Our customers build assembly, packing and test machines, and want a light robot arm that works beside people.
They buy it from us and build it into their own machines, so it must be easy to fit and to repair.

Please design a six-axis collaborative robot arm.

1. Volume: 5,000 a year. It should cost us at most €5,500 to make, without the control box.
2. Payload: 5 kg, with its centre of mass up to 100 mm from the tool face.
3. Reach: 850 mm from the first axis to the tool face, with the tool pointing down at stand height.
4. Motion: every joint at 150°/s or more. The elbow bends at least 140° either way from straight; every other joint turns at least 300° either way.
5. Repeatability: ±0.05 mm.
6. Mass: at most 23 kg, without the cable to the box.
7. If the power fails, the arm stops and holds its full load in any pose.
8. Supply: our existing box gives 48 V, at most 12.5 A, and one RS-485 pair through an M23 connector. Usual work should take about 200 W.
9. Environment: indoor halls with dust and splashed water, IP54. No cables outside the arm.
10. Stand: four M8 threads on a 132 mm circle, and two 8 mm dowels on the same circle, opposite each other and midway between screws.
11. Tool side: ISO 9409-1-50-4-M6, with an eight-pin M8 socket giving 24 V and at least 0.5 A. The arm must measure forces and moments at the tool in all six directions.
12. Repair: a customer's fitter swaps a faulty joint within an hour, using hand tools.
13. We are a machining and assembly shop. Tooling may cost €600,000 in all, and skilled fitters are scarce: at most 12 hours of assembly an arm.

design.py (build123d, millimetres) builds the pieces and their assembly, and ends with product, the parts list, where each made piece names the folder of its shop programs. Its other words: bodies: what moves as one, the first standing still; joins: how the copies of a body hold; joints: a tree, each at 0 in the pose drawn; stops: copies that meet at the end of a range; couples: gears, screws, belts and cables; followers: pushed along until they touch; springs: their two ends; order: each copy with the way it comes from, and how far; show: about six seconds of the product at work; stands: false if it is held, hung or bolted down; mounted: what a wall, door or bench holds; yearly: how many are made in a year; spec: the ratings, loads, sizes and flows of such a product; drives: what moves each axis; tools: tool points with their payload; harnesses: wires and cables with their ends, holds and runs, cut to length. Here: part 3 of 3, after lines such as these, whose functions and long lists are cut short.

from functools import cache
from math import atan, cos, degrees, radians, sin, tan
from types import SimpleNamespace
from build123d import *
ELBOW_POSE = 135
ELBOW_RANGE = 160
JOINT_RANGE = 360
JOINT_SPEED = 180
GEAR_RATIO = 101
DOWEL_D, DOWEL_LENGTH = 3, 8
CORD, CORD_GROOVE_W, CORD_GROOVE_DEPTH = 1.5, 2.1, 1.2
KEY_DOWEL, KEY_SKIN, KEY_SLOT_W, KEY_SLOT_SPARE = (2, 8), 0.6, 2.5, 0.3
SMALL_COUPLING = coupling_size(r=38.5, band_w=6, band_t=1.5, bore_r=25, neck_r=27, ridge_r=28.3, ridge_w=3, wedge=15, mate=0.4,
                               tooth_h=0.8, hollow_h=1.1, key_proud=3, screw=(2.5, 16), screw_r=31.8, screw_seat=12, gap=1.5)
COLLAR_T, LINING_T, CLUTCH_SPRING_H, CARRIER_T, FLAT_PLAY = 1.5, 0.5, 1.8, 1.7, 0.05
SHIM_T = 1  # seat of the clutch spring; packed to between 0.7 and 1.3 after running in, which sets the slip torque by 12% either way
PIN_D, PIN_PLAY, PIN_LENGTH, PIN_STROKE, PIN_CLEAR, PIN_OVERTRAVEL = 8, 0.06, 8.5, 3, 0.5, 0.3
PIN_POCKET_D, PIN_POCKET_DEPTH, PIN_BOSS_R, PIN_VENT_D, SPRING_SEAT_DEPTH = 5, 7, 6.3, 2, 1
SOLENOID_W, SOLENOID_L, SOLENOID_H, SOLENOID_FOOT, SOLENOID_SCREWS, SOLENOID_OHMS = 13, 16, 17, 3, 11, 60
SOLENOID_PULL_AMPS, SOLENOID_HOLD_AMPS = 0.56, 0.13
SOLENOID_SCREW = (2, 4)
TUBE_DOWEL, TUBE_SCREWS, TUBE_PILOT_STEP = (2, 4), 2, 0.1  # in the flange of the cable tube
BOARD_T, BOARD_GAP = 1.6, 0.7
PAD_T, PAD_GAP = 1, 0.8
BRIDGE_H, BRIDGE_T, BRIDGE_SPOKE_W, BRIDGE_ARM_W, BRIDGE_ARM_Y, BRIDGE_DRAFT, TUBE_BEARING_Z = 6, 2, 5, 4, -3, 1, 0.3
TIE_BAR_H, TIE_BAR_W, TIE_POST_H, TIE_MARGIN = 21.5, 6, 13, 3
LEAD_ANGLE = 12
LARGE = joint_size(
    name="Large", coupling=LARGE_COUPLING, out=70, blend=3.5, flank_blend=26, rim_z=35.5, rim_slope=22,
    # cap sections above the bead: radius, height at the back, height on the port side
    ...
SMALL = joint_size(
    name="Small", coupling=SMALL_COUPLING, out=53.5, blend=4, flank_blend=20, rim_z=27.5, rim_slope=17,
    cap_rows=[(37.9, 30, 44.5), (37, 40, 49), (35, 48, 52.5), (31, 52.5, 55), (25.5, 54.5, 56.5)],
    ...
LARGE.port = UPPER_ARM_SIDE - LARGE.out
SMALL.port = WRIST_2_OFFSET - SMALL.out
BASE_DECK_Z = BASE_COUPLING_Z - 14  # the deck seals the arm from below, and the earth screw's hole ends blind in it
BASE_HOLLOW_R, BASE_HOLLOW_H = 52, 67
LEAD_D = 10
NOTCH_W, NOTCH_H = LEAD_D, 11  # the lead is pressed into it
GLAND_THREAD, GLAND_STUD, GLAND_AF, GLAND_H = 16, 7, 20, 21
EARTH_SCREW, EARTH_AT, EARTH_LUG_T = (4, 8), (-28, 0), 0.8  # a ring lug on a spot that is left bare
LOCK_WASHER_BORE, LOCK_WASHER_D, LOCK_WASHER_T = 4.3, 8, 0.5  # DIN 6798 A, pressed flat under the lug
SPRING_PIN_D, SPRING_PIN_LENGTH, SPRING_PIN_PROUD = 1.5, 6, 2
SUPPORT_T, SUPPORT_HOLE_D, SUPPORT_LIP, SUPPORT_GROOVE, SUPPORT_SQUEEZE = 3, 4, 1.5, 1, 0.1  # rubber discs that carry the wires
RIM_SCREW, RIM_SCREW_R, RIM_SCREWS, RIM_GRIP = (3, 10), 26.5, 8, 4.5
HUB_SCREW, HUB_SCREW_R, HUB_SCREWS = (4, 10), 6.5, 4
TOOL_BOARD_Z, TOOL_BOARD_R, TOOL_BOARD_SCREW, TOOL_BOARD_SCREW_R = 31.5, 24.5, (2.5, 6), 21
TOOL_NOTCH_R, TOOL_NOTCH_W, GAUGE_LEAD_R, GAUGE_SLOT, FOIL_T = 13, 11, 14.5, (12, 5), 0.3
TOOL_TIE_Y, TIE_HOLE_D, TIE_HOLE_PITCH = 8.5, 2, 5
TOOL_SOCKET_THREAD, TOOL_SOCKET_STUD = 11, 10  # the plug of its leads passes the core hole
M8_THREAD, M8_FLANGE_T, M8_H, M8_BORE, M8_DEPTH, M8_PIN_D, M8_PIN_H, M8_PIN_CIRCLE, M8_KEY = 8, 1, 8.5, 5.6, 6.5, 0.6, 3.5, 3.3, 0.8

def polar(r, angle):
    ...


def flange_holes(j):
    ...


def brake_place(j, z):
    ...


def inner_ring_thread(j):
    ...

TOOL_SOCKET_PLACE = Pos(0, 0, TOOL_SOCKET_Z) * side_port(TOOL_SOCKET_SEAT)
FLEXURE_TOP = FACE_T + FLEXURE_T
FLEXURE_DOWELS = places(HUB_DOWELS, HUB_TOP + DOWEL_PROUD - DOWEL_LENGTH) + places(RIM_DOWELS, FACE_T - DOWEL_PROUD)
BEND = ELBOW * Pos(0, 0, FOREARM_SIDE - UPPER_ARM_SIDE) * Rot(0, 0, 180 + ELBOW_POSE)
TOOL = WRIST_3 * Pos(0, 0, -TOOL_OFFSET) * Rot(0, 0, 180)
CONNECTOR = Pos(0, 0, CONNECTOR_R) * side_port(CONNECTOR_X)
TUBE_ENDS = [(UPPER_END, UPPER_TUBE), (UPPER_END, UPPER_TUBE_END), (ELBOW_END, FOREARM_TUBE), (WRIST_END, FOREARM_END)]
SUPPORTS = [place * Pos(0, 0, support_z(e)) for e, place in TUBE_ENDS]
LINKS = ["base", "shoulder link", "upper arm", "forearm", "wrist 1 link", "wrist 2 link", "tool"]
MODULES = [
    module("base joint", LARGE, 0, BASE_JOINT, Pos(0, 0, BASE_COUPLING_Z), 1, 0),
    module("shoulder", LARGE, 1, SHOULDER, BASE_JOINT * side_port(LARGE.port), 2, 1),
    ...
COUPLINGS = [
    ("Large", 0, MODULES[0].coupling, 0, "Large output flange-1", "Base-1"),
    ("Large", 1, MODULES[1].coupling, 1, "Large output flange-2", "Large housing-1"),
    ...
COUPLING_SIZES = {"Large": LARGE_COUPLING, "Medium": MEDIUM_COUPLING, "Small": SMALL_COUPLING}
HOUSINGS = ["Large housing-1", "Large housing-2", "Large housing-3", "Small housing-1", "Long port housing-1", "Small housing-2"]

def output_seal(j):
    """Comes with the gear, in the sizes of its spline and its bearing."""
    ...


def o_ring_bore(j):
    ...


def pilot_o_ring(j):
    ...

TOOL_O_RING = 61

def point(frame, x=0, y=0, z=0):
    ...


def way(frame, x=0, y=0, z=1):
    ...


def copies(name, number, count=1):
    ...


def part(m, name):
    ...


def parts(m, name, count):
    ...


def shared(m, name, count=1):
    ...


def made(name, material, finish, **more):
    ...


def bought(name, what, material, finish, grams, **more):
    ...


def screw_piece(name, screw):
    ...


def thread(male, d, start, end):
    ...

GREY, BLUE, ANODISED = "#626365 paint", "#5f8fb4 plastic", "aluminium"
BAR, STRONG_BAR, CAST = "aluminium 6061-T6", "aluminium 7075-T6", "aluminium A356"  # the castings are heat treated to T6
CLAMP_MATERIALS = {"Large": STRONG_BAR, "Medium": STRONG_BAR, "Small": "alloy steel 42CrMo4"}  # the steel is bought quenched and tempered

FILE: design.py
SOLENOID = (f"push solenoid actuator for 48 V pulsed, {SOLENOID_OHMS} Ohm, stroke {PIN_STROKE} mm, "
            f"2.5 N at the start with {SOLENOID_PULL_AMPS} A, 5 N held with {SOLENOID_HOLD_AMPS} A, 1 W")

pieces = {
    **made("Base", BAR, ANODISED),
    **made("Upper tube", BAR, ANODISED),
    **made("Upper flange", STRONG_BAR, ANODISED),
    **made("Upper wire support", "rubber EPDM", "black rubber"),
    **made("Forearm wire support", "rubber EPDM", "black rubber"),
    **made("Elbow bend", CAST, GREY),
    **made("Forearm elbow flange", STRONG_BAR, ANODISED),
    **made("Forearm tube", BAR, ANODISED),
    **made("Forearm wrist flange", STRONG_BAR, ANODISED),
    **made("Long port housing", CAST, GREY),
    **made("Tool housing", BAR, ANODISED),
    **made("Tool flange", STRONG_BAR, ANODISED),
    **made("Sensor flexure", STRONG_BAR, ANODISED),
    **made("Tool board", "FR4", "green plastic"),
    **made("Brake pin", "steel C45", "steel"),
    **made("Brake pin spring", "stainless steel 304", "stainless steel"),
    **bought("Brake solenoid", SOLENOID, "steel", "zinc steel", 9,
             threads=[thread(False, SOLENOID_SCREW[0], [0, y, 0], [0, y, SOLENOID_FOOT]) for y in (-SOLENOID_SCREWS / 2, SOLENOID_SCREWS / 2)]),
    **bought("Encoder reader", "magnetic off-axis encoder chip, DFN 5 x 5, 3.3 V", "plastic", "black plastic", 0.1),
    **bought("Cable gland", "cable gland M16 x 1.5 for 10 mm cable", "brass", "nickel", 28, threads=[thread(True, GLAND_THREAD, [0, 0, 0], [0, 0, -GLAND_STUD])]),
    **bought("Inline connector", "M23 inline power plug, 3 + PE + 4: contacts 1, PE, 3 and 4 of 28 A, A to D of 10 A", "brass", "nickel", 130),
    **bought("Tool socket", "M8 panel connector, 8 pins, with leads", "brass", "nickel", 8,
             threads=[thread(True, TOOL_SOCKET_THREAD, [0, 0, 0], [0, 0, -TOOL_SOCKET_STUD]), thread(True, M8_THREAD, [0, 0, M8_H], [0, 0, M8_FLANGE_T])]),
    **bought("Dust cap", "M8 sealing cap", "brass", "nickel", 2.5, threads=[thread(False, M8_THREAD, [0, 0, M8_FLANGE_T], [0, 0, M8_H])]),
    **bought("Tube pin", f"slotted spring pin ISO 8752 {SPRING_PIN_D} x {SPRING_PIN_LENGTH}", "spring steel", "steel", 0.05),
    **bought("Coupling dowel", "slotted spring pin ISO 8752 %g x %g" % KEY_DOWEL, "spring steel", "steel", 0.12),
    **bought("Cable tube dowel", "slotted spring pin ISO 8752 %g x %g" % TUBE_DOWEL, "spring steel", "steel", 0.06),
    **bought("Strain gauge foil", "strain gauge foil, six half bridges of 1 kOhm, with leads", "polyimide", "#b8742a plastic", 0.3),
    "Tool O ring": {"bought": f"ORING {TOOL_O_RING}x{CORD}"},
    "Flange dowel": {"bought": f"ISO2338 {DOWEL_D}x{DOWEL_LENGTH}"},
    "Flexure dowel": {"bought": f"ISO2338 {DOWEL_D}x{DOWEL_LENGTH}"},
    **screw_piece("Earth screw", EARTH_SCREW),
    **bought("Earth lock washer", f"serrated lock washer DIN 6798 A {LOCK_WASHER_BORE}", "spring steel", "zinc steel", 0.14),
    **screw_piece("Solenoid screw", SOLENOID_SCREW),
    **screw_piece("Flexure rim screw", RIM_SCREW),
    **screw_piece("Flexure hub screw", HUB_SCREW),
    **screw_piece("Tool board screw", TOOL_BOARD_SCREW),
}
for n, c in COUPLING_SIZES.items():
    pieces |= made(f"{n} half clamp", CLAMP_MATERIALS[n], "blackened steel" if c is SMALL_COUPLING else ANODISED)
    pieces |= made(f"{n} band", "rubber EPDM", "black rubber") | screw_piece(f"{n} clamp screw", c.screw)

for j in (LARGE, SMALL):
    n, g = j.name, j.grams
    motor = f"frameless servo motor {2 * j.stator_r} x {j.stack}, 48 V, {j.motor}"
    gear = f"strain wave reducer, hat type, {j.gear}, {GEAR_RATIO}:1, with crossed roller bearing"  # bolt circles and register to order; its rings come sealed to each other
    sealed = f"ball bearing {j.bearing_name}-2RS C3, with contact seals"  # it shuts the gear's grease off from the hollow shaft
    tube_bearing = f"thin ball bearing {j.tube_bearing_name}-ZZ"
    ring_threads = [thread(False, j.flange_screw[0], [x, y, j.cross_z], [x, y, j.cross_z + inner_ring_thread(j)]) for x, y in flange_holes(j)]
    pieces |= {
        **made(f"{n} housing", CAST, GREY),
        **made(f"{n} cap", "ASA", BLUE),
        **made(f"{n} cap gasket", "rubber EPDM", "black rubber"),
        **made(f"{n} slide ring", "acetal (POM)", "#8a8b8d plastic"),
        **made(f"{n} output flange", STRONG_BAR, ANODISED),
        **made(f"{n} motor shaft", "alloy steel 42CrMo4", "steel"),
        **made(f"{n} cable tube", BAR, ANODISED),
        **made(f"{n} cable bridge", "PA6-GF30", "black plastic"),
        **made(f"{n} pressure washer", "stainless steel 304", "stainless steel"),
        **made(f"{n} seal plate", BAR, "aluminium"),
        **made(f"{n} rear plate", "aluminium A380", "aluminium"),
        **made(f"{n} brake collar", "steel C45", "steel"),
        **made(f"{n} brake star", "steel C45", "steel"),
        **made(f"{n} drive board", "FR4", "green plastic"),
        **bought(f"{n} stator", motor, "steel", "copper", g["stator"]),
        **bought(f"{n} rotor", motor, "steel", "nickel", g["rotor"]),
        **bought(f"{n} flexspline", gear, "steel", "steel", g["flexspline"]),
        **bought(f"{n} circular spline", gear, "steel", "blackened steel", g["spline"]),
        **bought(f"{n} wave generator", gear, "steel", "steel", g["cam"]),
        **bought(f"{n} output bearing inner ring", gear, "steel", "steel", g["inner"], threads=ring_threads),
        **bought(f"{n} output bearing outer ring", gear, "steel", "steel", g["outer"]),
        **bought(f"{n} output seal", "lip seal %g x %g x %g NBR" % output_seal(j), "rubber NBR", "black rubber", round(j.r / 4)),
        **bought(f"{n} shaft seal", "lip seal %g x %g x %g NBR" % j.seal, "rubber NBR", "black rubber", 3),
        **bought(f"{n} preload spring", f"wave spring washer for a bore of {j.bearing[1]}, {j.preload[2]} N", "spring steel", "blackened steel", g["preload"], flexible=True),
        **bought(f"{n} friction spring", f"two-turn wave spring for a shaft of {j.bearing[0]}, {CLUTCH_SPRING_H + j.clutch_spring[1]:g} free, {j.clutch_spring[2]} N at {CLUTCH_SPRING_H}",
                 "spring steel", "blackened steel", g["clutch"], flexible=True),
        **bought(f"{n} friction lining", f"dry friction washer {j.bearing[0] + 1} x {2 * j.lining_r} x {LINING_T}, friction 0.35", "phenolic laminate", "#6b5138 plastic", g["lining"]),
        **bought(f"{n} sealed bearing inner ring", sealed, "steel", "steel", round(0.4 * g["bearing"], 1)),
        **bought(f"{n} sealed bearing outer ring", sealed, "steel", "steel", round(0.6 * g["bearing"], 1)),
        **bought(f"{n} tube bearing inner ring", tube_bearing, "steel", "steel", round(0.4 * g["tube_bearing"], 1)),
        **bought(f"{n} tube bearing outer ring", tube_bearing, "steel", "steel", round(0.6 * g["tube_bearing"], 1)),
        **bought(f"{n} clutch shim", f"shim ring DIN 988 {j.bearing[0]} x {2 * j.lining_r} x {SHIM_T}", "steel", "steel", g["shim"]),
        **bought(f"{n} circlip", f"circlip DIN 471 {j.bearing[0]} x {j.clip_t}", "spring steel", "blackened steel", round(j.journal_r / 6, 1), flexible=True),
        **bought(f"{n} solenoid plunger", SOLENOID, "steel", "steel", 2.4),
        **bought(f"{n} motor encoder ring", f"magnetic encoder ring {2 * j.motor_ring_r:g} on a cup", "steel", "dark grey plastic", g["motor_ring"]),
        **bought(f"{n} output encoder ring", f"absolute magnetic encoder ring {2 * j.output_ring_r:g}", "steel", "blackened steel", g["output_ring"]),
        **bought(f"{n} thermal pad", f"self-adhesive thermal gap pad {j.rib[3]} x {j.rib[2]} x {PAD_T}", "silicone", "#d9a0a8 rubber", 0.3),
        f"{n} bearing inner ring": {"bought": f"BEARING {j.bearing_name}"},
        f"{n} bearing outer ring": {"bought": f"BEARING {j.bearing_name}"},
        f"{n} O ring": {"bought": f"ORING {o_ring_bore(j)}x{CORD}"},
        f"{n} flange O ring": {"bought": "ORING %gx%g" % pilot_o_ring(j)},
        **screw_piece(f"{n} tube screw", j.tube_screw),
        **screw_piece(f"{n} gear screw", j.gear_screw),
        **screw_piece(f"{n} flange screw", j.flange_screw),
        **screw_piece(f"{n} plate screw", j.plate_screw),
        **screw_piece(f"{n} board screw", j.board_screw),
        **screw_piece(f"{n} bridge screw", j.bridge_screw),
        **screw_piece(f"{n} cap front screw", j.cap_screws[0]),
        **screw_piece(f"{n} cap back screw", j.cap_screws[1]),
    }

RIM_SCREW_COPIES = copies("Flexure rim screw", 0, RIM_SCREWS)
HUB_SCREW_COPIES = copies("Flexure hub screw", 0, HUB_SCREWS)
FLEXURE_DOWEL_COPIES = copies("Flexure dowel", 0, len(FLEXURE_DOWELS))
TOOL_BOARD_SCREW_COPIES = copies("Tool board screw", 0, 2)

bodies = {link: [] for link in LINKS}
bodies["base"] += ["Base-1", "Cable gland-1", "Earth lock washer-1", "Earth screw-1", "Inline connector-1"]  # the connector lies loose at the end of its lead
bodies["forearm"] += ["Elbow bend-1"]
TUBE_PINS = copies("Tube pin", 0, len(TUBE_ENDS))
TUBE_FLANGES = ["Upper flange-1", "Upper flange-2", "Forearm elbow flange-1", "Forearm wrist flange-1"]
SUPPORT_COPIES = copies("Upper wire support", 0, 2) + copies("Forearm wire support", 0, 2)
bodies["tool"] += ["Tool housing-1", "Tool flange-1", "Tool O ring-1", "Sensor flexure-1", "Strain gauge foil-1", "Tool board-1", "Tool socket-1", "Dust cap-1",
                   *RIM_SCREW_COPIES, *HUB_SCREW_COPIES, *FLEXURE_DOWEL_COPIES, *TOOL_BOARD_SCREW_COPIES]
joins = [["Strain gauge foil-1", "Sensor flexure-1", "glue"], *[[dowel, "Sensor flexure-1", "press"] for dowel in FLEXURE_DOWEL_COPIES]]
for k, (flange, pin, support) in enumerate(zip(TUBE_FLANGES, TUBE_PINS, SUPPORT_COPIES)):
    link, tube = ("upper arm", "Upper tube-1") if k < 2 else ("forearm", "Forearm tube-1")
    bodies[link] += [flange, pin, support] + [tube] * (k % 2)
    joins += [[flange, tube, "glue"], [pin, tube, "press"], [pin, flange, "press"], [support, flange, "press"]]
joints, couples, followers, drives, stops, springs = [], [], [], [], [], []


def cap_screw_copies(m):
    return parts(m, "cap front screw", 2) + parts(m, "cap back screw", m.j.count - 2)


for m, housing in zip(MODULES, HOUSINGS):
    j, link = m.j, LINKS[m.housed]
    rotor, star, brake, release = (f"{m.name} {name}" for name in ("rotor", "star", "brake", "brake release"))
    inner_rings, linings = [part(m, "sealed bearing inner ring"), part(m, "bearing inner ring")], parts(m, "friction lining", 2)
    pin, pin_spring, solenoid, dowel, tube_dowel = (shared(m, name)[0] for name in ("Brake pin", "Brake pin spring", "Brake solenoid", "Flange dowel", "Cable tube dowel"))
    shaft, flange, plunger = part(m, "motor shaft"), part(m, "output flange"), part(m, "solenoid plunger")
    bodies[link] += [
        housing, pin_spring, solenoid, *shared(m, "Solenoid screw", 2), *shared(m, "Encoder reader", 2), *cap_screw_copies(m),
        *parts(m, "gear screw", j.gear_bolts), *parts(m, "plate screw", j.count), *parts(m, "bridge screw", j.count - 1),
        *[part(m, name) for name in ("cap", "cap gasket", "slide ring", "stator", "flexspline", "output bearing outer ring", "output seal",
                                     "seal plate", "shaft seal", "O ring", "rear plate", "bearing outer ring", "preload spring", "drive board",
                                     "board screw", "thermal pad", "cable bridge", "tube bearing outer ring")]]
    bodies[LINKS[m.driven]] += [
        flange, dowel, tube_dowel, *parts(m, "flange screw", j.flange_bolts), *parts(m, "tube screw", TUBE_SCREWS),
        *[part(m, name) for name in ("circular spline", "output bearing inner ring", "sealed bearing outer ring", "cable tube", "flange O ring",
                                     "tube bearing inner ring", "output encoder ring")]]
    bodies[rotor] = [shaft, *inner_rings, *linings,
                     *[part(m, name) for name in ("rotor", "wave generator", "brake collar", "pressure washer", "friction spring", "clutch shim",
                                                  "circlip", "motor encoder ring")]]
    bodies[star], bodies[brake], bodies[release] = [part(m, "brake star")], [pin], [plunger]
    joins += [[part(m, "stator"), housing, "glue"], [part(m, "rotor"), shaft, "glue"],
              [part(m, "wave generator"), shaft, "press"], [part(m, "brake collar"), shaft, "press"], *[[ring, shaft, "press"] for ring in inner_rings],
              [linings[0], part(m, "brake collar"), "glue"], [linings[1], part(m, "pressure washer"), "glue"], [dowel, part(m, "circular spline"), "press"],
              [part(m, "output encoder ring"), part(m, "cable tube"), "glue"], [part(m, "shaft seal"), part(m, "seal plate"), "press"],
              [part(m, "output seal"), housing, "press"], [part(m, "tube bearing outer ring"), part(m, "cable bridge"), "press"],
              [part(m, "thermal pad"), part(m, "rear plate"), "glue"], [part(m, "motor encoder ring"), shaft, "glue"],
              [tube_dowel, flange, "press"], [tube_dowel, part(m, "cable tube"), "press"],
              *[[reader, part(m, "drive board"), "solder"] for reader in shared(m, "Encoder reader", 2)]]
    limit = [-ELBOW_RANGE - ELBOW_POSE, ELBOW_RANGE - ELBOW_POSE] if m.name == "elbow" else [-JOINT_RANGE, JOINT_RANGE]
    foot = m.frame * brake_place(j, j.pin_z)
    joints += [
        {"name": m.name, "type": "hinge", "on": LINKS[min(m.housed, m.driven)], "moves": LINKS[max(m.housed, m.driven)],
         "at": point(m.frame, z=j.cross_z + j.cross_w / 2), "axis": way(m.frame), "range": limit},
        {"name": rotor, "type": "hinge", "on": link, "moves": rotor, "at": point(m.frame, z=j.plate_z), "axis": way(m.frame)},
        # a slip clutch: the star turns with the shaft, and on it only when it strikes the pin at speed
        {"name": star, "type": "hinge", "on": rotor, "moves": star, "at": point(m.frame, z=j.star_z + j.star_t / 2), "axis": way(m.frame),
         "holds_by": [linings[1], part(m, "brake star")]},
        # the solenoid holds the pin down while the arm has power; it is no axis, so it isn't among the drives
        {"name": release, "type": "slide", "on": link, "moves": release, "at": point(m.frame * brake_place(j, j.board_top)), "axis": way(m.frame), "range": [0, PIN_STROKE]},
        {"name": brake, "type": "slide", "on": link, "moves": brake, "at": point(foot), "axis": way(m.frame), "range": [-PIN_OVERTRAVEL, PIN_STROKE]}]
    followers.append({"joint": brake, "between": [pin, plunger], "toward": 1})
    couples.append({"follows": rotor, "drive": m.name, "ratio": GEAR_RATIO * (m.driven - m.housed),
                    "between": [part(m, "wave generator"), part(m, "flexspline" if m.housed > m.driven else "circular spline")], "unit": True})
    drives.append({"joint": m.name, "by": [part(m, "stator"), part(m, "rotor")], "rated": j.rated, "peak": j.peak, "speed": JOINT_SPEED, "brake": True})
    stops += [{"joint": release, "at": at, "between": [plunger, solenoid]} for at in (0, PIN_STROKE)]
    springs.append({"copy": pin_spring, "from": [link, point(foot, z=-SPRING_SEAT_DEPTH)], "to": [brake, point(foot, z=PIN_POCKET_DEPTH)]})

KEYS = {toothed: f"Coupling dowel-{k + 1}" for k, (*_, toothed, _) in enumerate(COUPLINGS)}
for size, number, place, link, toothed, hollowed in COUPLINGS:
    halves = copies(f"{size} half clamp", number, 2)
    bodies[LINKS[link]] += halves + copies(f"{size} clamp screw", number, 2) + copies(f"{size} band", number) + [KEYS[toothed]]
    joins += [[half, flange, "clamp"] for half in halves for flange in (toothed, hollowed)] + [[KEYS[toothed], toothed, "press"]]


# ---------------------------------------------------------------- order of assembly
def put(what, origin=None, travel=60):
    step = {"put": [what] if isinstance(what, str) else list(what)}
    return step | ({"from": origin, "travel": travel} if origin else {})


def group(name, steps, origin, travel=60):
    return [{"group": name, "steps": steps}, put(f"@{name}", origin, travel)]


def module_steps(m):
    j, front, rear, reach = m.j, way(m.frame, z=-1), way(m.frame), 2.5 * m.j.r
    sealed_bearing, rear_bearing, tube_bearing = ([part(m, f"{name} {ring} ring") for ring in ("inner", "outer")] for name in ("sealed bearing", "bearing", "tube bearing"))
    linings = parts(m, "friction lining", 2)
    gear = [part(m, name) for name in ("flexspline", "output bearing outer ring", "output bearing inner ring", "wave generator")]
    return [
        put(HOUSINGS[MODULES.index(m)]),
        put(part(m, "stator"), front, reach),
        *group(f"{m.name} rear plate", [put(part(m, "rear plate")), put(part(m, "preload spring"), front), put(rear_bearing, front)], rear, reach),
        put(parts(m, "plate screw", j.count), rear, reach),
        *group(f"{m.name} shaft", [put(part(m, "motor shaft")), put(part(m, "rotor"), front, reach)], front, reach),
        # the collar is pressed on while the shaft's front end is still free to stand on an anvil
        *group(f"{m.name} collar", [put(part(m, "brake collar")), put(linings[0], rear)], rear, reach),
        *group(f"{m.name} seal plate", [put(part(m, "seal plate")), put([part(m, "shaft seal"), part(m, "O ring")], front)], front, reach),
        put(gear, front, reach),
        put([*parts(m, "gear screw", j.gear_bolts)], front, reach),
        # the circular spline takes its dowel on the press, and then slides over the flexspline
        *group(f"{m.name} spline", [put(part(m, "circular spline")), put(shared(m, "Flange dowel"), front)], front, reach),
        put(sealed_bearing, front, reach),  # cam and bearing are pressed on with the shaft's rear end on an anvil
        put(part(m, "output seal"), front, reach),
        put(part(m, "slide ring"), front, reach),
        *group(f"{m.name} flange", [put(part(m, "output flange")),
                                    {"put": [part(m, "flange O ring")], "in_place": "opened"},  # stretched into its groove
                                    put(KEYS[part(m, "output flange")], front)], front, reach),
        put(parts(m, "flange screw", j.flange_bolts), front, reach),
        put(part(m, "brake star"), rear, reach),
        *group(f"{m.name} washer", [put(part(m, "pressure washer")), put(linings[1], front)], rear, reach),
        *[put(part(m, name), rear, reach) for name in ("friction spring", "clutch shim", "circlip")],
        put(part(m, "motor encoder ring"), rear, reach),  # once the star is run in and its slip torque set
        put(part(m, "cable tube"), front, reach),
        put(shared(m, "Cable tube dowel"), front),
        put(parts(m, "tube screw", TUBE_SCREWS), front),
        put(part(m, "output encoder ring"), rear, reach),
        put([*shared(m, "Brake pin spring"), part(m, "thermal pad")], rear, reach),
        put(shared(m, "Brake pin"), rear, reach),  # on the free spring it already stands 2 deep in its guide
        *group(f"{m.name} board", [put(part(m, "drive board")), put(shared(m, "Encoder reader", 2), front),
                                   put([*shared(m, "Brake solenoid"), part(m, "solenoid plunger")], rear),
                                   put(shared(m, "Solenoid screw", 2), front)], rear, reach),
        put(part(m, "board screw"), rear, reach),
        *group(f"{m.name} bridge", [put(part(m, "cable bridge")), put(tube_bearing, front)], rear, reach),
        put(parts(m, "bridge screw", j.count - 1), rear, reach),
    ]


def tube_steps(tube, ends):
    """The bus is drawn through the open tube before the two discs go round it."""
    outward = {k: way(TUBE_ENDS[k][1], z=-1) for k in ends}
    return [put(tube), *[put(copy, outward[k]) for k in ends for copy in (TUBE_PINS[k], TUBE_FLANGES[k], KEYS[TUBE_FLANGES[k]])],
            *[put(SUPPORT_COPIES[k], outward[k]) for k in ends]]


def clamp_steps(size, number, place):
    halves, screws = copies(f"{size} half clamp", number, 2), copies(f"{size} clamp screw", number, 2)
    sides = (way(place, 0, 1, 0), way(place, 0, -1, 0))
    return [*[put(copy, side, 80) for pair in (halves, screws) for copy, side in zip(pair, sides)],
            {"put": copies(f"{size} band", number), "in_place": "opened"}]  # the band is a closed ring, stretched over the limb and slid onto the clamp


TOOL_STEPS = [
    put("Tool housing-1"),
    *group("force sensor", [put("Tool flange-1"), {"put": ["Tool O ring-1"], "in_place": "opened"},  # stretched into its groove
                            *group("gauged flexure", [put("Sensor flexure-1"), put(FLEXURE_DOWEL_COPIES, way(TOOL)), put("Strain gauge foil-1", way(TOOL))], way(TOOL)),
                            put(RIM_SCREW_COPIES, way(TOOL))], way(TOOL, z=-1)),
    put(HUB_SCREW_COPIES, way(TOOL)), put("Tool board-1", way(TOOL)), put(TOOL_BOARD_SCREW_COPIES, way(TOOL)),
    put("Tool socket-1", way(TOOL, 1, 0, 0)), put("Dust cap-1", way(TOOL, 1, 0, 0)),
]
# what is added at each coupling, and whether it brings the teeth (1) or the hollows (-1)
BUILT = {m.name: module_steps(m) for m in MODULES}
BUILT |= {"upper tube": tube_steps("Upper tube-1", (0, 1)), "forearm tube": tube_steps("Forearm tube-1", (2, 3)), "tool end": TOOL_STEPS}
CHAIN = [("base joint", 1), ("shoulder", 1), ("upper tube", 1), ("elbow", -1), ("Elbow bend-1", -1),
         ("forearm tube", 1), ("wrist 1", -1), ("wrist 2", -1), ("wrist 3", -1), ("tool end", -1)]
order = [put("Base-1"), put("Cable gland-1", [0, 0, -1], 100), put("Earth lock washer-1", [0, 0, 1]), put("Earth screw-1", [0, 0, 1]),
         put("Inline connector-1", [1, 0, 0])]
for (name, side), (size, number, place, *_) in zip(CHAIN, COUPLINGS):
    order += group(name, BUILT[name], way(place, z=side), 40) if name in BUILT else [put(name, way(place, z=side), 40)]
    order += clamp_steps(size, number, place)
for m in MODULES:
    order += [put(what, way(m.frame), 50) for what in (part(m, "cap gasket"), part(m, "cap"), cap_screw_copies(m))]

# ---------------------------------------------------------------- wiring
# Supply rails
#   48 V, 4 A in usual work and 12 A for a second: from the control box, which limits it to 12.5 A. Its electronic fuse
#     latches off after 2 s over 10 A, and after 20 ms at the limit.
#     As far as wrist 1 each pole runs on three wires of 0.34 mm2 (3 x 5.4 A in the bundle; through base and shoulder 0.25 mm2, 3 x 4.4 A)
#     and three Nano-Fit contacts (3 x 6 A), which bear the whole 12.5 A without end.
#     The wrists and the tool take 5.8 A at rated torque and full speed, and 9.7 A at the peak.
#   48 V behind F1 (5 A, slow) of a wrist board: one wire of 0.25 mm2 (5.5 A) and one contact (6 A) to wrist 2; 4 A at most at the ratings.
#   48 V behind F2 (3 A, slow) of a wrist board: one AWG26 wire (3.3 A) to wrist 3, 2.2 A at most, and from there to the tool board.
#   48 V behind F1 (1 A, slow) of the tool board, at its JST GH socket (1 A); the board takes 0.4 A.
#   48 V behind F3 (1 A, fast) of each drive board: the brake solenoid and its AWG28 leads (1.6 A).
#   12 V, 0.6 A: step-down converter on each drive board, for the gate driver.
#   3.3 V, 0.1 A: step-down converter on each board, for controllers, transceiver, encoder readers and strain gauges.
#   24 V, 0.6 A: step-down converter on the tool board, for the tool socket.
#   All converters bear 60 V. On each large drive board three hybrid polymer capacitors share the bridge's ripple current.
# Earth: two wires beside the supply as far as wrist 1, then one, from board to board; a bare screw pad on each board bonds its housing, and a lug the base.
# Stop button: the box slows the arm under power, then cuts the 48 V, and every brake pin rises into its standing star.
#   Only a power failure throws the pins in at speed.
# Each drive board has a controller and a monitor. Both hear the bus and read encoders and currents; either stops the bridge and drops the brake.
# Each motor: the bridge of its own drive board, by the motor leads to J3 (rms: 11.8 A at the peak in large joints, 2.8 A in small ones).
# Each brake solenoid: two switches and a shunt in series on its own drive board, by its leads to J4; regulated to 0.56 A for 0.1 s, then to 0.13 A.
# Both encoders of a joint: reader chips under its drive board. Force sensor: J3 of the tool board. Tool socket: J2 of the tool board.
# J1 takes the supply wires from the cable tube and J2 those from the side port; J5 and J6 take the twisted RS-485 pair.
# The buses are fine-stranded robot wire in thin ETFE. They lie loose and greased through each joint and are tied on both sides of it.
# All plugs latch, and those of J1 and J5 pass the cable tubes.
# Twist in degrees a metre, if the straight stretch on the joint's axis takes all 360 degrees, and what the thickest wire there bears:
#   base 2980 of 3270, shoulder 2790 of 3270, wrist 1 2770 of 3270, wrist 2 3480 of 3950, wrist 3 3650 of 3950.
TOOL_SOCKET_PINS = ["AI2", "AI3", "DI1", "DI0", "+24V", "DO1", "DO0", "GND"]
TOOL_SOCKET_COLOURS = ["white", "brown", "green", "yellow", "grey", "pink", "blue", "red"]  # DIN 47100
GAUGE_PINS = ["+3V3", "GND", *[f"GAUGE_{k + 1}" for k in range(6)]]
BUS_COLOURS = {"+48V": "red", "+48V_IN": "red", "GND": "black", "PE": "green-yellow", "A": "white", "B": "blue"}
FUSED, LIGHT_FUSED, BRAKE_FUSED = "+48V_FUSED", "+48V_LIGHT", "+48V_BRAKE"
MAIN_PINS = ["+48V", "+48V", "+48V", "PE", "GND", "GND", "GND", "PE"]
WRIST_OUT_PINS = [FUSED, LIGHT_FUSED, "GND", "PE"]
# M23 power insert: place 2 is the earth contact, which makes first and bonds the shell; 5 and 6 are A and B; 4, C and D stay empty.
PLUG_PINS = {"+48V": 1, "PE": 2, "GND": 3, "A": 5, "B": 6}
BUS_WIRE = "ETFE flex"
TOOL_IN_PINS = ["+48V_IN", "GND", "PE"]
PAIR_PINS = ["A", "B"]
# free lengths: from the supply's plug and the pair's plug to their tie, and from there on from hold to hold
TAIL = {"Large axis": (16, 24), "Large port": (25, 36), "Small axis": (14, 23), "Small port": (26.5, 29), "Tool": (13.5, 13.5)}
SPAN = {"Base": 175, "Shoulder": 210, "Upper port": 70, "Upper tube": 284, "Elbow": 260, "Forearm tube": 275,
        "Wrist port": 55, "Wrist 1": 195, "Wrist 2": 175, "Wrist 3": 123}
FREE_LENGTH = {"Lead": 182.5, "Lead bend": 83, "Earth": 33,
               "Large motor": 98, "Small motor": 85, "Large brake": 15, "Small brake": 14, "Tool socket": 29, "Gauges": 33, "Tool plug": 5.5}
BUNDLE_R = {"Large": 2.2, "Small": 1.4}
AXIS_TOP, PORT_TURN = 11, {"Large": 11.5, "Small": 10}  # a bus lies on a joint's axis from so far over its board to so far before the next motor's sleeve
MOTOR_ARCH = {"Large": [(16, 14, 17), (2, 26, 20)], "Small": [(4, 14, 17)]}  # over the drive board, so that the leads meet their plug squarely
J1, J2, J3, J4, J5, J6 = MODULES
GLAND_GRIP_Z, SPLICE_PAST_GRIP = BASE_HOLLOW_H - GLAND_H + 4, 30


def socket(m, ref):
    return {"board": part(m, "drive board"), "ref": ref}


def axis_leg(m):
    """From J1 and J5 along the tie bar's edge, in an arch to the cable tube, and through it to the output."""
    j, r = m.j, m.j.axis_tie[0]
    bar = m.frame * Pos(0, 0, j.board_top) * Rot(0, 0, j.axis_tie[1])
    side, height = TIE_BAR_W / 2 + BUNDLE_R[j.name], TIE_BAR_H - BRIDGE_T / 4
    return SimpleNamespace(ends=[socket(m, ref) | {"keyed": "label AXIS"} for ref in ("J1", "J5")], lengths=TAIL[f"{j.name} axis"],
                           tails=[[], [point(bar, r + 5, side + 6, height - 3)]],
                           hold={"tie": part(m, "cable bridge"), "at": point(bar, r, side, height), "along": way(bar, 1, 0, 0)},
                           onward=[point(bar, r / 3, side / 2, height - 2), point(bar, z=AXIS_TOP), point(m.frame, z=j.tube_front_z)])


def port_leg(m, size):
    """From J2 and J6 over the board's edge, down along the tie post and on to the axis of the side port. size: that of the joint at the bus's other end."""
    j = m.j
    gap, side, top = j.port_tie_x + BUNDLE_R[size], BRIDGE_ARM_Y - 1.5, j.board_top + TIE_POST_H
    return SimpleNamespace(ends=[socket(m, ref) | {"keyed": "label PORT"} for ref in ("J2", "J6")], lengths=TAIL[f"{j.name} port"],
                           tails=[[point(m.frame, (x + gap) / 2, (y + side) / 2, top + 5)] for x, y, _ in (j.plugs["port"], j.plugs["port pair"])],
                           hold={"tie": part(m, "cable bridge"), "at": point(m.frame, gap, side, top - TIE_MARGIN), "along": way(m.frame)},
                           onward=[point(m.frame, j.sleeve_r + 3, side + 2, 14), point(m.frame, j.sleeve_r + PORT_TURN[size])])


def tool_leg():
    """From J1 and J4 along the tool board, each under a tie, and together up into the cable tube."""
    z = TOOL_BOARD_Z + BOARD_T + 1.6
    ties = {name: {"tie": "Tool board-1", "at": point(TOOL, 0, side * TOOL_TIE_Y, z), "along": way(TOOL, 0, 1, 0)} for name, side in (("J1 tie", -1), ("J4 tie", 1))}
    return SimpleNamespace(ends=[{"board": "Tool board-1", "ref": ref} for ref in ("J1", "J4")], lengths=TAIL["Tool"], ties=ties,
                           tails=[[name, FREE_LENGTH["Tool plug"]] for name in ties], hold={"at": point(TOOL, z=z + 8), "along": way(TOOL)}, onward=[])


def route(a, b, spans, supports=(), by_way_of=()):
    """Ends, holds and runs from the leg a through the wire supports to the leg b."""
    ends = dict(zip(("a", "a pair", "b", "b pair"), a.ends + b.ends))
    holds = {"a tie": a.hold, "b tie": b.hold, **getattr(b, "ties", {})}
    holds |= {name: {"by": SUPPORT_COPIES[k], "at": point(SUPPORTS[k], z=SUPPORT_T / 2), "along": way(SUPPORTS[k]), "after": SUPPORT_COPIES[k]}
              for name, k in zip(("near", "far"), supports)}
    first, last = ["a tie", SPAN[spans[0]], *a.onward, *by_way_of], [*b.onward[::-1], "b tie"]
    trunk = [[*first, "near"], {"via": ["near", SPAN[spans[1]], "far"], "cover": "ties"}, ["far", SPAN[spans[2]], *last]] if supports else [first + last]
    return {"ends": ends, "holds": holds, "runs": trunk + tails("a", a) + tails("b", b)}


def tails(name, leg):
    supply, pair = ([f"{name} tie", length, *points, end] for length, points, end in zip(leg.lengths, leg.tails, (name, f"{name} pair")))
    return [supply, {"via": pair, "cover": "twisted"}]


def later(leg, step):
    """The leg is plugged and tied after that step."""
    for item in (*leg.ends, leg.hold):
        item["after"] = step
    return leg


def main_wires(size, amps):
    return [[net, f"a.{k + 1}", f"b.{k + 1}", f"{size} {BUS_COLOURS[net]} {BUS_WIRE}", 0 if net == "PE" else round(amps / MAIN_PINS.count(net), 1)]
            for k, net in enumerate(MAIN_PINS)]


def wrist_wires(source, pins, size, amps):
    return [[f"{start}>{net}" if start != net else net, f"a.{WRIST_OUT_PINS.index(start) + 1}", f"b.{pins.index(net) + 1}",
             f"{size} {BUS_COLOURS[net]} {BUS_WIRE}", 0 if net == "PE" else amps] for start, net in ((source, pins[0]), ("GND", "GND"), ("PE", "PE"))]


def pair_wires():
    """A and B are cut as one twisted pair, with a lay of 20 from plug to plug, which lies loose beside the supply wires."""
    return [[net, f"a pair.{k + 1}", f"b pair.{k + 1}", f"AWG26 {BUS_COLOURS[net]} {BUS_WIRE} twisted pair", 0.05] for k, net in enumerate(PAIR_PINS)]


def buses():
    """The harnesses from board to board. The amps are those of the hardest steady cycle."""
    rows = [
        ("Shoulder", "@shoulder", route(port_leg(J1, "Large"), axis_leg(J2), ["Shoulder"]), main_wires("0.25 mm2", 9)),
        ("Upper arm", KEYS[TUBE_FLANGES[1]], route(later(port_leg(J2, "Large"), "@upper tube"), later(port_leg(J3, "Large"), "@elbow"),
                                                   ["Upper port", "Upper tube", "Upper port"], (0, 1)), main_wires("0.34 mm2", 8)),
        ("Forearm", KEYS[TUBE_FLANGES[3]], route(later(axis_leg(J3), "@forearm tube"), later(port_leg(J4, "Large"), "@wrist 1"),
                                                 ["Elbow", "Forearm tube", "Wrist port"], (2, 3), [point(BEND, 15, 0, 15)]), main_wires("0.34 mm2", 5.8)),
        ("Wrist 1", "@wrist 2", route(axis_leg(J4), port_leg(J5, "Small"), ["Wrist 1"]), wrist_wires(FUSED, MAIN_PINS, "0.25 mm2", 4)),
        ("Wrist 2", "@wrist 3", route(axis_leg(J5), port_leg(J6, "Small"), ["Wrist 2"]), wrist_wires(LIGHT_FUSED, MAIN_PINS, "AWG26", 2.2)),
        ("Wrist 3", "Tool socket-1", route(later(axis_leg(J6), "@tool end"), tool_leg(), ["Wrist 3"]), wrist_wires(LIGHT_FUSED, TOOL_IN_PINS, "AWG26", 0.4)),
    ]
    return [{"name": f"{name} bus", "after": after, **laid, "wires": wires + pair_wires()} for name, after, laid, wires in rows]


def base_lead():
    """The plug's mate is on the control box's cable. The jacket ends in the gland. Behind it each core is welded to its fine wires
    under a glue-lined shrink sleeve; their contacts are pushed into the housing after threading."""
    leg, splice = later(axis_leg(J1), "@base joint"), {net: k + 1 for k, net in enumerate(PLUG_PINS)}
    return {
        "name": "Base lead", "after": "Inline connector-1",
        "ends": {"plug": {"on": "Inline connector-1", "drawn": "Inline connector-1", "by": "M23 8", "at": point(CONNECTOR), "out": [-1, 0, 0]},
                 "a": {"by": "splice", "at": [0, 0, GLAND_GRIP_Z + SPLICE_PAST_GRIP], "along": [0, 0, 1]},
                 "earth": {"on": "Earth screw-1", "by": "ring M4", "at": [*EARTH_AT, BASE_DECK_Z + LOCK_WASHER_T], "out": [1, 0, 0], "row": [0, 0, 1]},
                 "b": leg.ends[0] | {"fitted_in_place": True}, "b pair": leg.ends[1]},
        "holds": {"notch": {"by": "Base-1", "at": [BASE_HOLLOW_R + 4, 0, NOTCH_H - LEAD_D / 2], "along": [1, 0, 0]},
                  "gland": {"by": "Cable gland-1", "at": [0, 0, GLAND_GRIP_Z], "along": [0, 0, 1]}, "b tie": leg.hold},
        "runs": [["plug", FREE_LENGTH["Lead"], [130, 0, 7], "notch", FREE_LENGTH["Lead bend"], [12, 0, 18], "gland", SPLICE_PAST_GRIP, "a"],
                 ["a", SPAN["Base"], *leg.onward[::-1], "b tie"], *tails("b", leg),
                 ["a", FREE_LENGTH["Earth"], [-4, 0, BASE_DECK_Z + 12], [-10, 0, BASE_DECK_Z + 7], "earth"]],
        "cables": [{"kind": "3x1.5 + 2x0.14 robot cable with a twisted pair", "d": LEAD_D, "from": "plug", "to": "a",
                    "cores": [[net, str(pin), str(splice[net]), BUS_COLOURS[net] + " 0.14 mm2" * (net in PAIR_PINS), 10 if net in ("+48V", "GND") else 0.05]
                              for net, pin in PLUG_PINS.items()]}],
        "wires": [*[[net, f"a.{splice[net]}", *rest] for net, _, *rest in main_wires("0.25 mm2", 10) + pair_wires()],
                  ["PE", f"a.{splice['PE']}", "earth.1", f"1.0 mm2 {BUS_COLOURS['PE']} {BUS_WIRE}"]]}


harnesses = [
    base_lead(), *buses(),
    {"name": "Tool socket leads", "after": "Tool socket-1",
     "ends": {"a": {"on": "Tool socket-1", "by": "lead", "at": point(TOOL * TOOL_SOCKET_PLACE, z=-TOOL_SOCKET_STUD), "out": way(TOOL, -1, 0, 0),
                    "row": way(TOOL, 0, 1, 0), "pitch": 0.7},
              "b": {"board": "Tool board-1", "ref": "J2"}},
     "runs": [["a", FREE_LENGTH["Tool socket"], point(TOOL, 18, 0, TOOL_BOARD_Z + 5), point(TOOL, 13, 0, TOOL_BOARD_Z + 12), "b"]],
     "wires": [[net, f"a.{k + 1}", f"b.{k + 1}", f"AWG28 {colour} PTFE", 0.6 if net in ("+24V", "GND") else 0.1]
               for k, (net, colour) in enumerate(zip(TOOL_SOCKET_PINS, TOOL_SOCKET_COLOURS))]},
    {"name": "Gauge leads", "after": "Tool board-1",
     "ends": {"a": {"on": "Strain gauge foil-1", "by": "lead", "at": point(TOOL, -GAUGE_LEAD_R, 0, FLEXURE_TOP + FOIL_T), "out": way(TOOL),
                    "row": way(TOOL, 0, 1, 0), "pitch": 0.6},
              "b": {"board": "Tool board-1", "ref": "J3"}},
     "runs": [["a", FREE_LENGTH["Gauges"], point(TOOL, -16, 0, TOOL_BOARD_Z + 2), point(TOOL, -13, 0, TOOL_BOARD_Z + 12), "b"]],
     "wires": [[net, f"a.{k + 1}", f"b.{k + 1}", f"AWG32 {colour} PTFE", 0.02] for k, (net, colour) in enumerate(zip(GAUGE_PINS, TOOL_SOCKET_COLOURS[::-1]))]},
]
for m in MODULES:
    j, lead = m.j, polar(m.j.lead_r + 0.5, LEAD_ANGLE)
    arch = [point(m.frame, x, y, j.board_top + z) for x, y, z in MOTOR_ARCH[j.name]]
    coil = m.frame * brake_place(j, j.board_top)
    side = 1 if j is LARGE else -1  # the side of the solenoid on which its socket lies
    harnesses += [
        {"name": f"{m.name} motor leads".capitalize(), "after": part(m, "stator"),
         "ends": {"a": {"on": part(m, "stator"), "by": "lead", "at": point(m.frame, *lead, j.stack_top + j.end_turn), "out": way(m.frame),
                        "row": way(m.frame, *polar(1, LEAD_ANGLE + 90), 0), "pitch": j.lead_w / 4},
                  "b": socket(m, "J3") | {"after": part(m, "board screw")}},
         "runs": [["a", FREE_LENGTH[f"{j.name} motor"], point(m.frame, *lead, j.board_top + 5), *arch, "b"]],
         "wires": [[phase, f"a.{k + 1}", f"b.{k + 1}", f"{'AWG16' if j is LARGE else 'AWG22'} {colour} PTFE", j.motor_amps]
                   for k, (phase, colour) in enumerate(zip("UVW", ("red", "white", "black")))]},
        {"name": f"{m.name} brake leads".capitalize(), "after": shared(m, "Solenoid screw", 2)[0],
         "ends": {"a": {"on": shared(m, "Brake solenoid")[0], "by": "lead", "at": point(coil, 0, side * SOLENOID_L / 2, SOLENOID_H - 4),
                        "out": way(coil, 0, side, 0), "row": way(coil, 1, 0, 0), "pitch": 2},
                  "b": socket(m, "J4")},
         "runs": [["a", FREE_LENGTH[f"{j.name} brake"], "b"]],
         "wires": [[BRAKE_FUSED, "a.1", "b.1", "AWG28 red PTFE", SOLENOID_PULL_AMPS], ["BRAKE", "a.2", "b.2", "AWG28 black PTFE", SOLENOID_PULL_AMPS]]}]

product = {
    "name": "Six-axis collaborative robot arm, 5 kg",
    "yearly": 5000,
    "pieces": pieces,
    "bodies": bodies,
    "joins": joins,
    "joints": joints,
    "couples": couples,
    "followers": followers,
    "drives": drives,
    "stops": stops,
    "springs": springs,
    "harnesses": harnesses,
    "tools": [{"on": "Tool flange-1", "at": point(TOOL), "payload_kg": 5}],
    "order": order,
    "show": [
        {"move": {"base joint": 20, "shoulder": 10, "elbow": -45, "wrist 1": 35, "wrist 2": 90, "wrist 3": 0}, "seconds": 1.2},
        {"move": {"shoulder": 25, "elbow": -35, "wrist 1": 10}, "seconds": 0.7},
        {"move": {"shoulder": 10, "elbow": -45, "wrist 1": 35}, "seconds": 0.7},
        {"move": {"base joint": 150, "wrist 3": 360}, "seconds": 2.2},
        {"move": {"shoulder": 25, "elbow": -35, "wrist 1": 10}, "seconds": 0.7},
        {"move": {"base joint": 0, "shoulder": 0, "elbow": 0, "wrist 1": 0, "wrist 2": 0, "wrist 3": 0}, "seconds": 2.2},
    ],
    "stands": False,
    "mounted": ["Base-1"],
    "spec": {"grams": 20600, "volts": 48, "watts": 200, "ip": 54, "mates": [["Base-1", "PCD 132"], ["Tool flange-1", "PCD 50"]]},
}
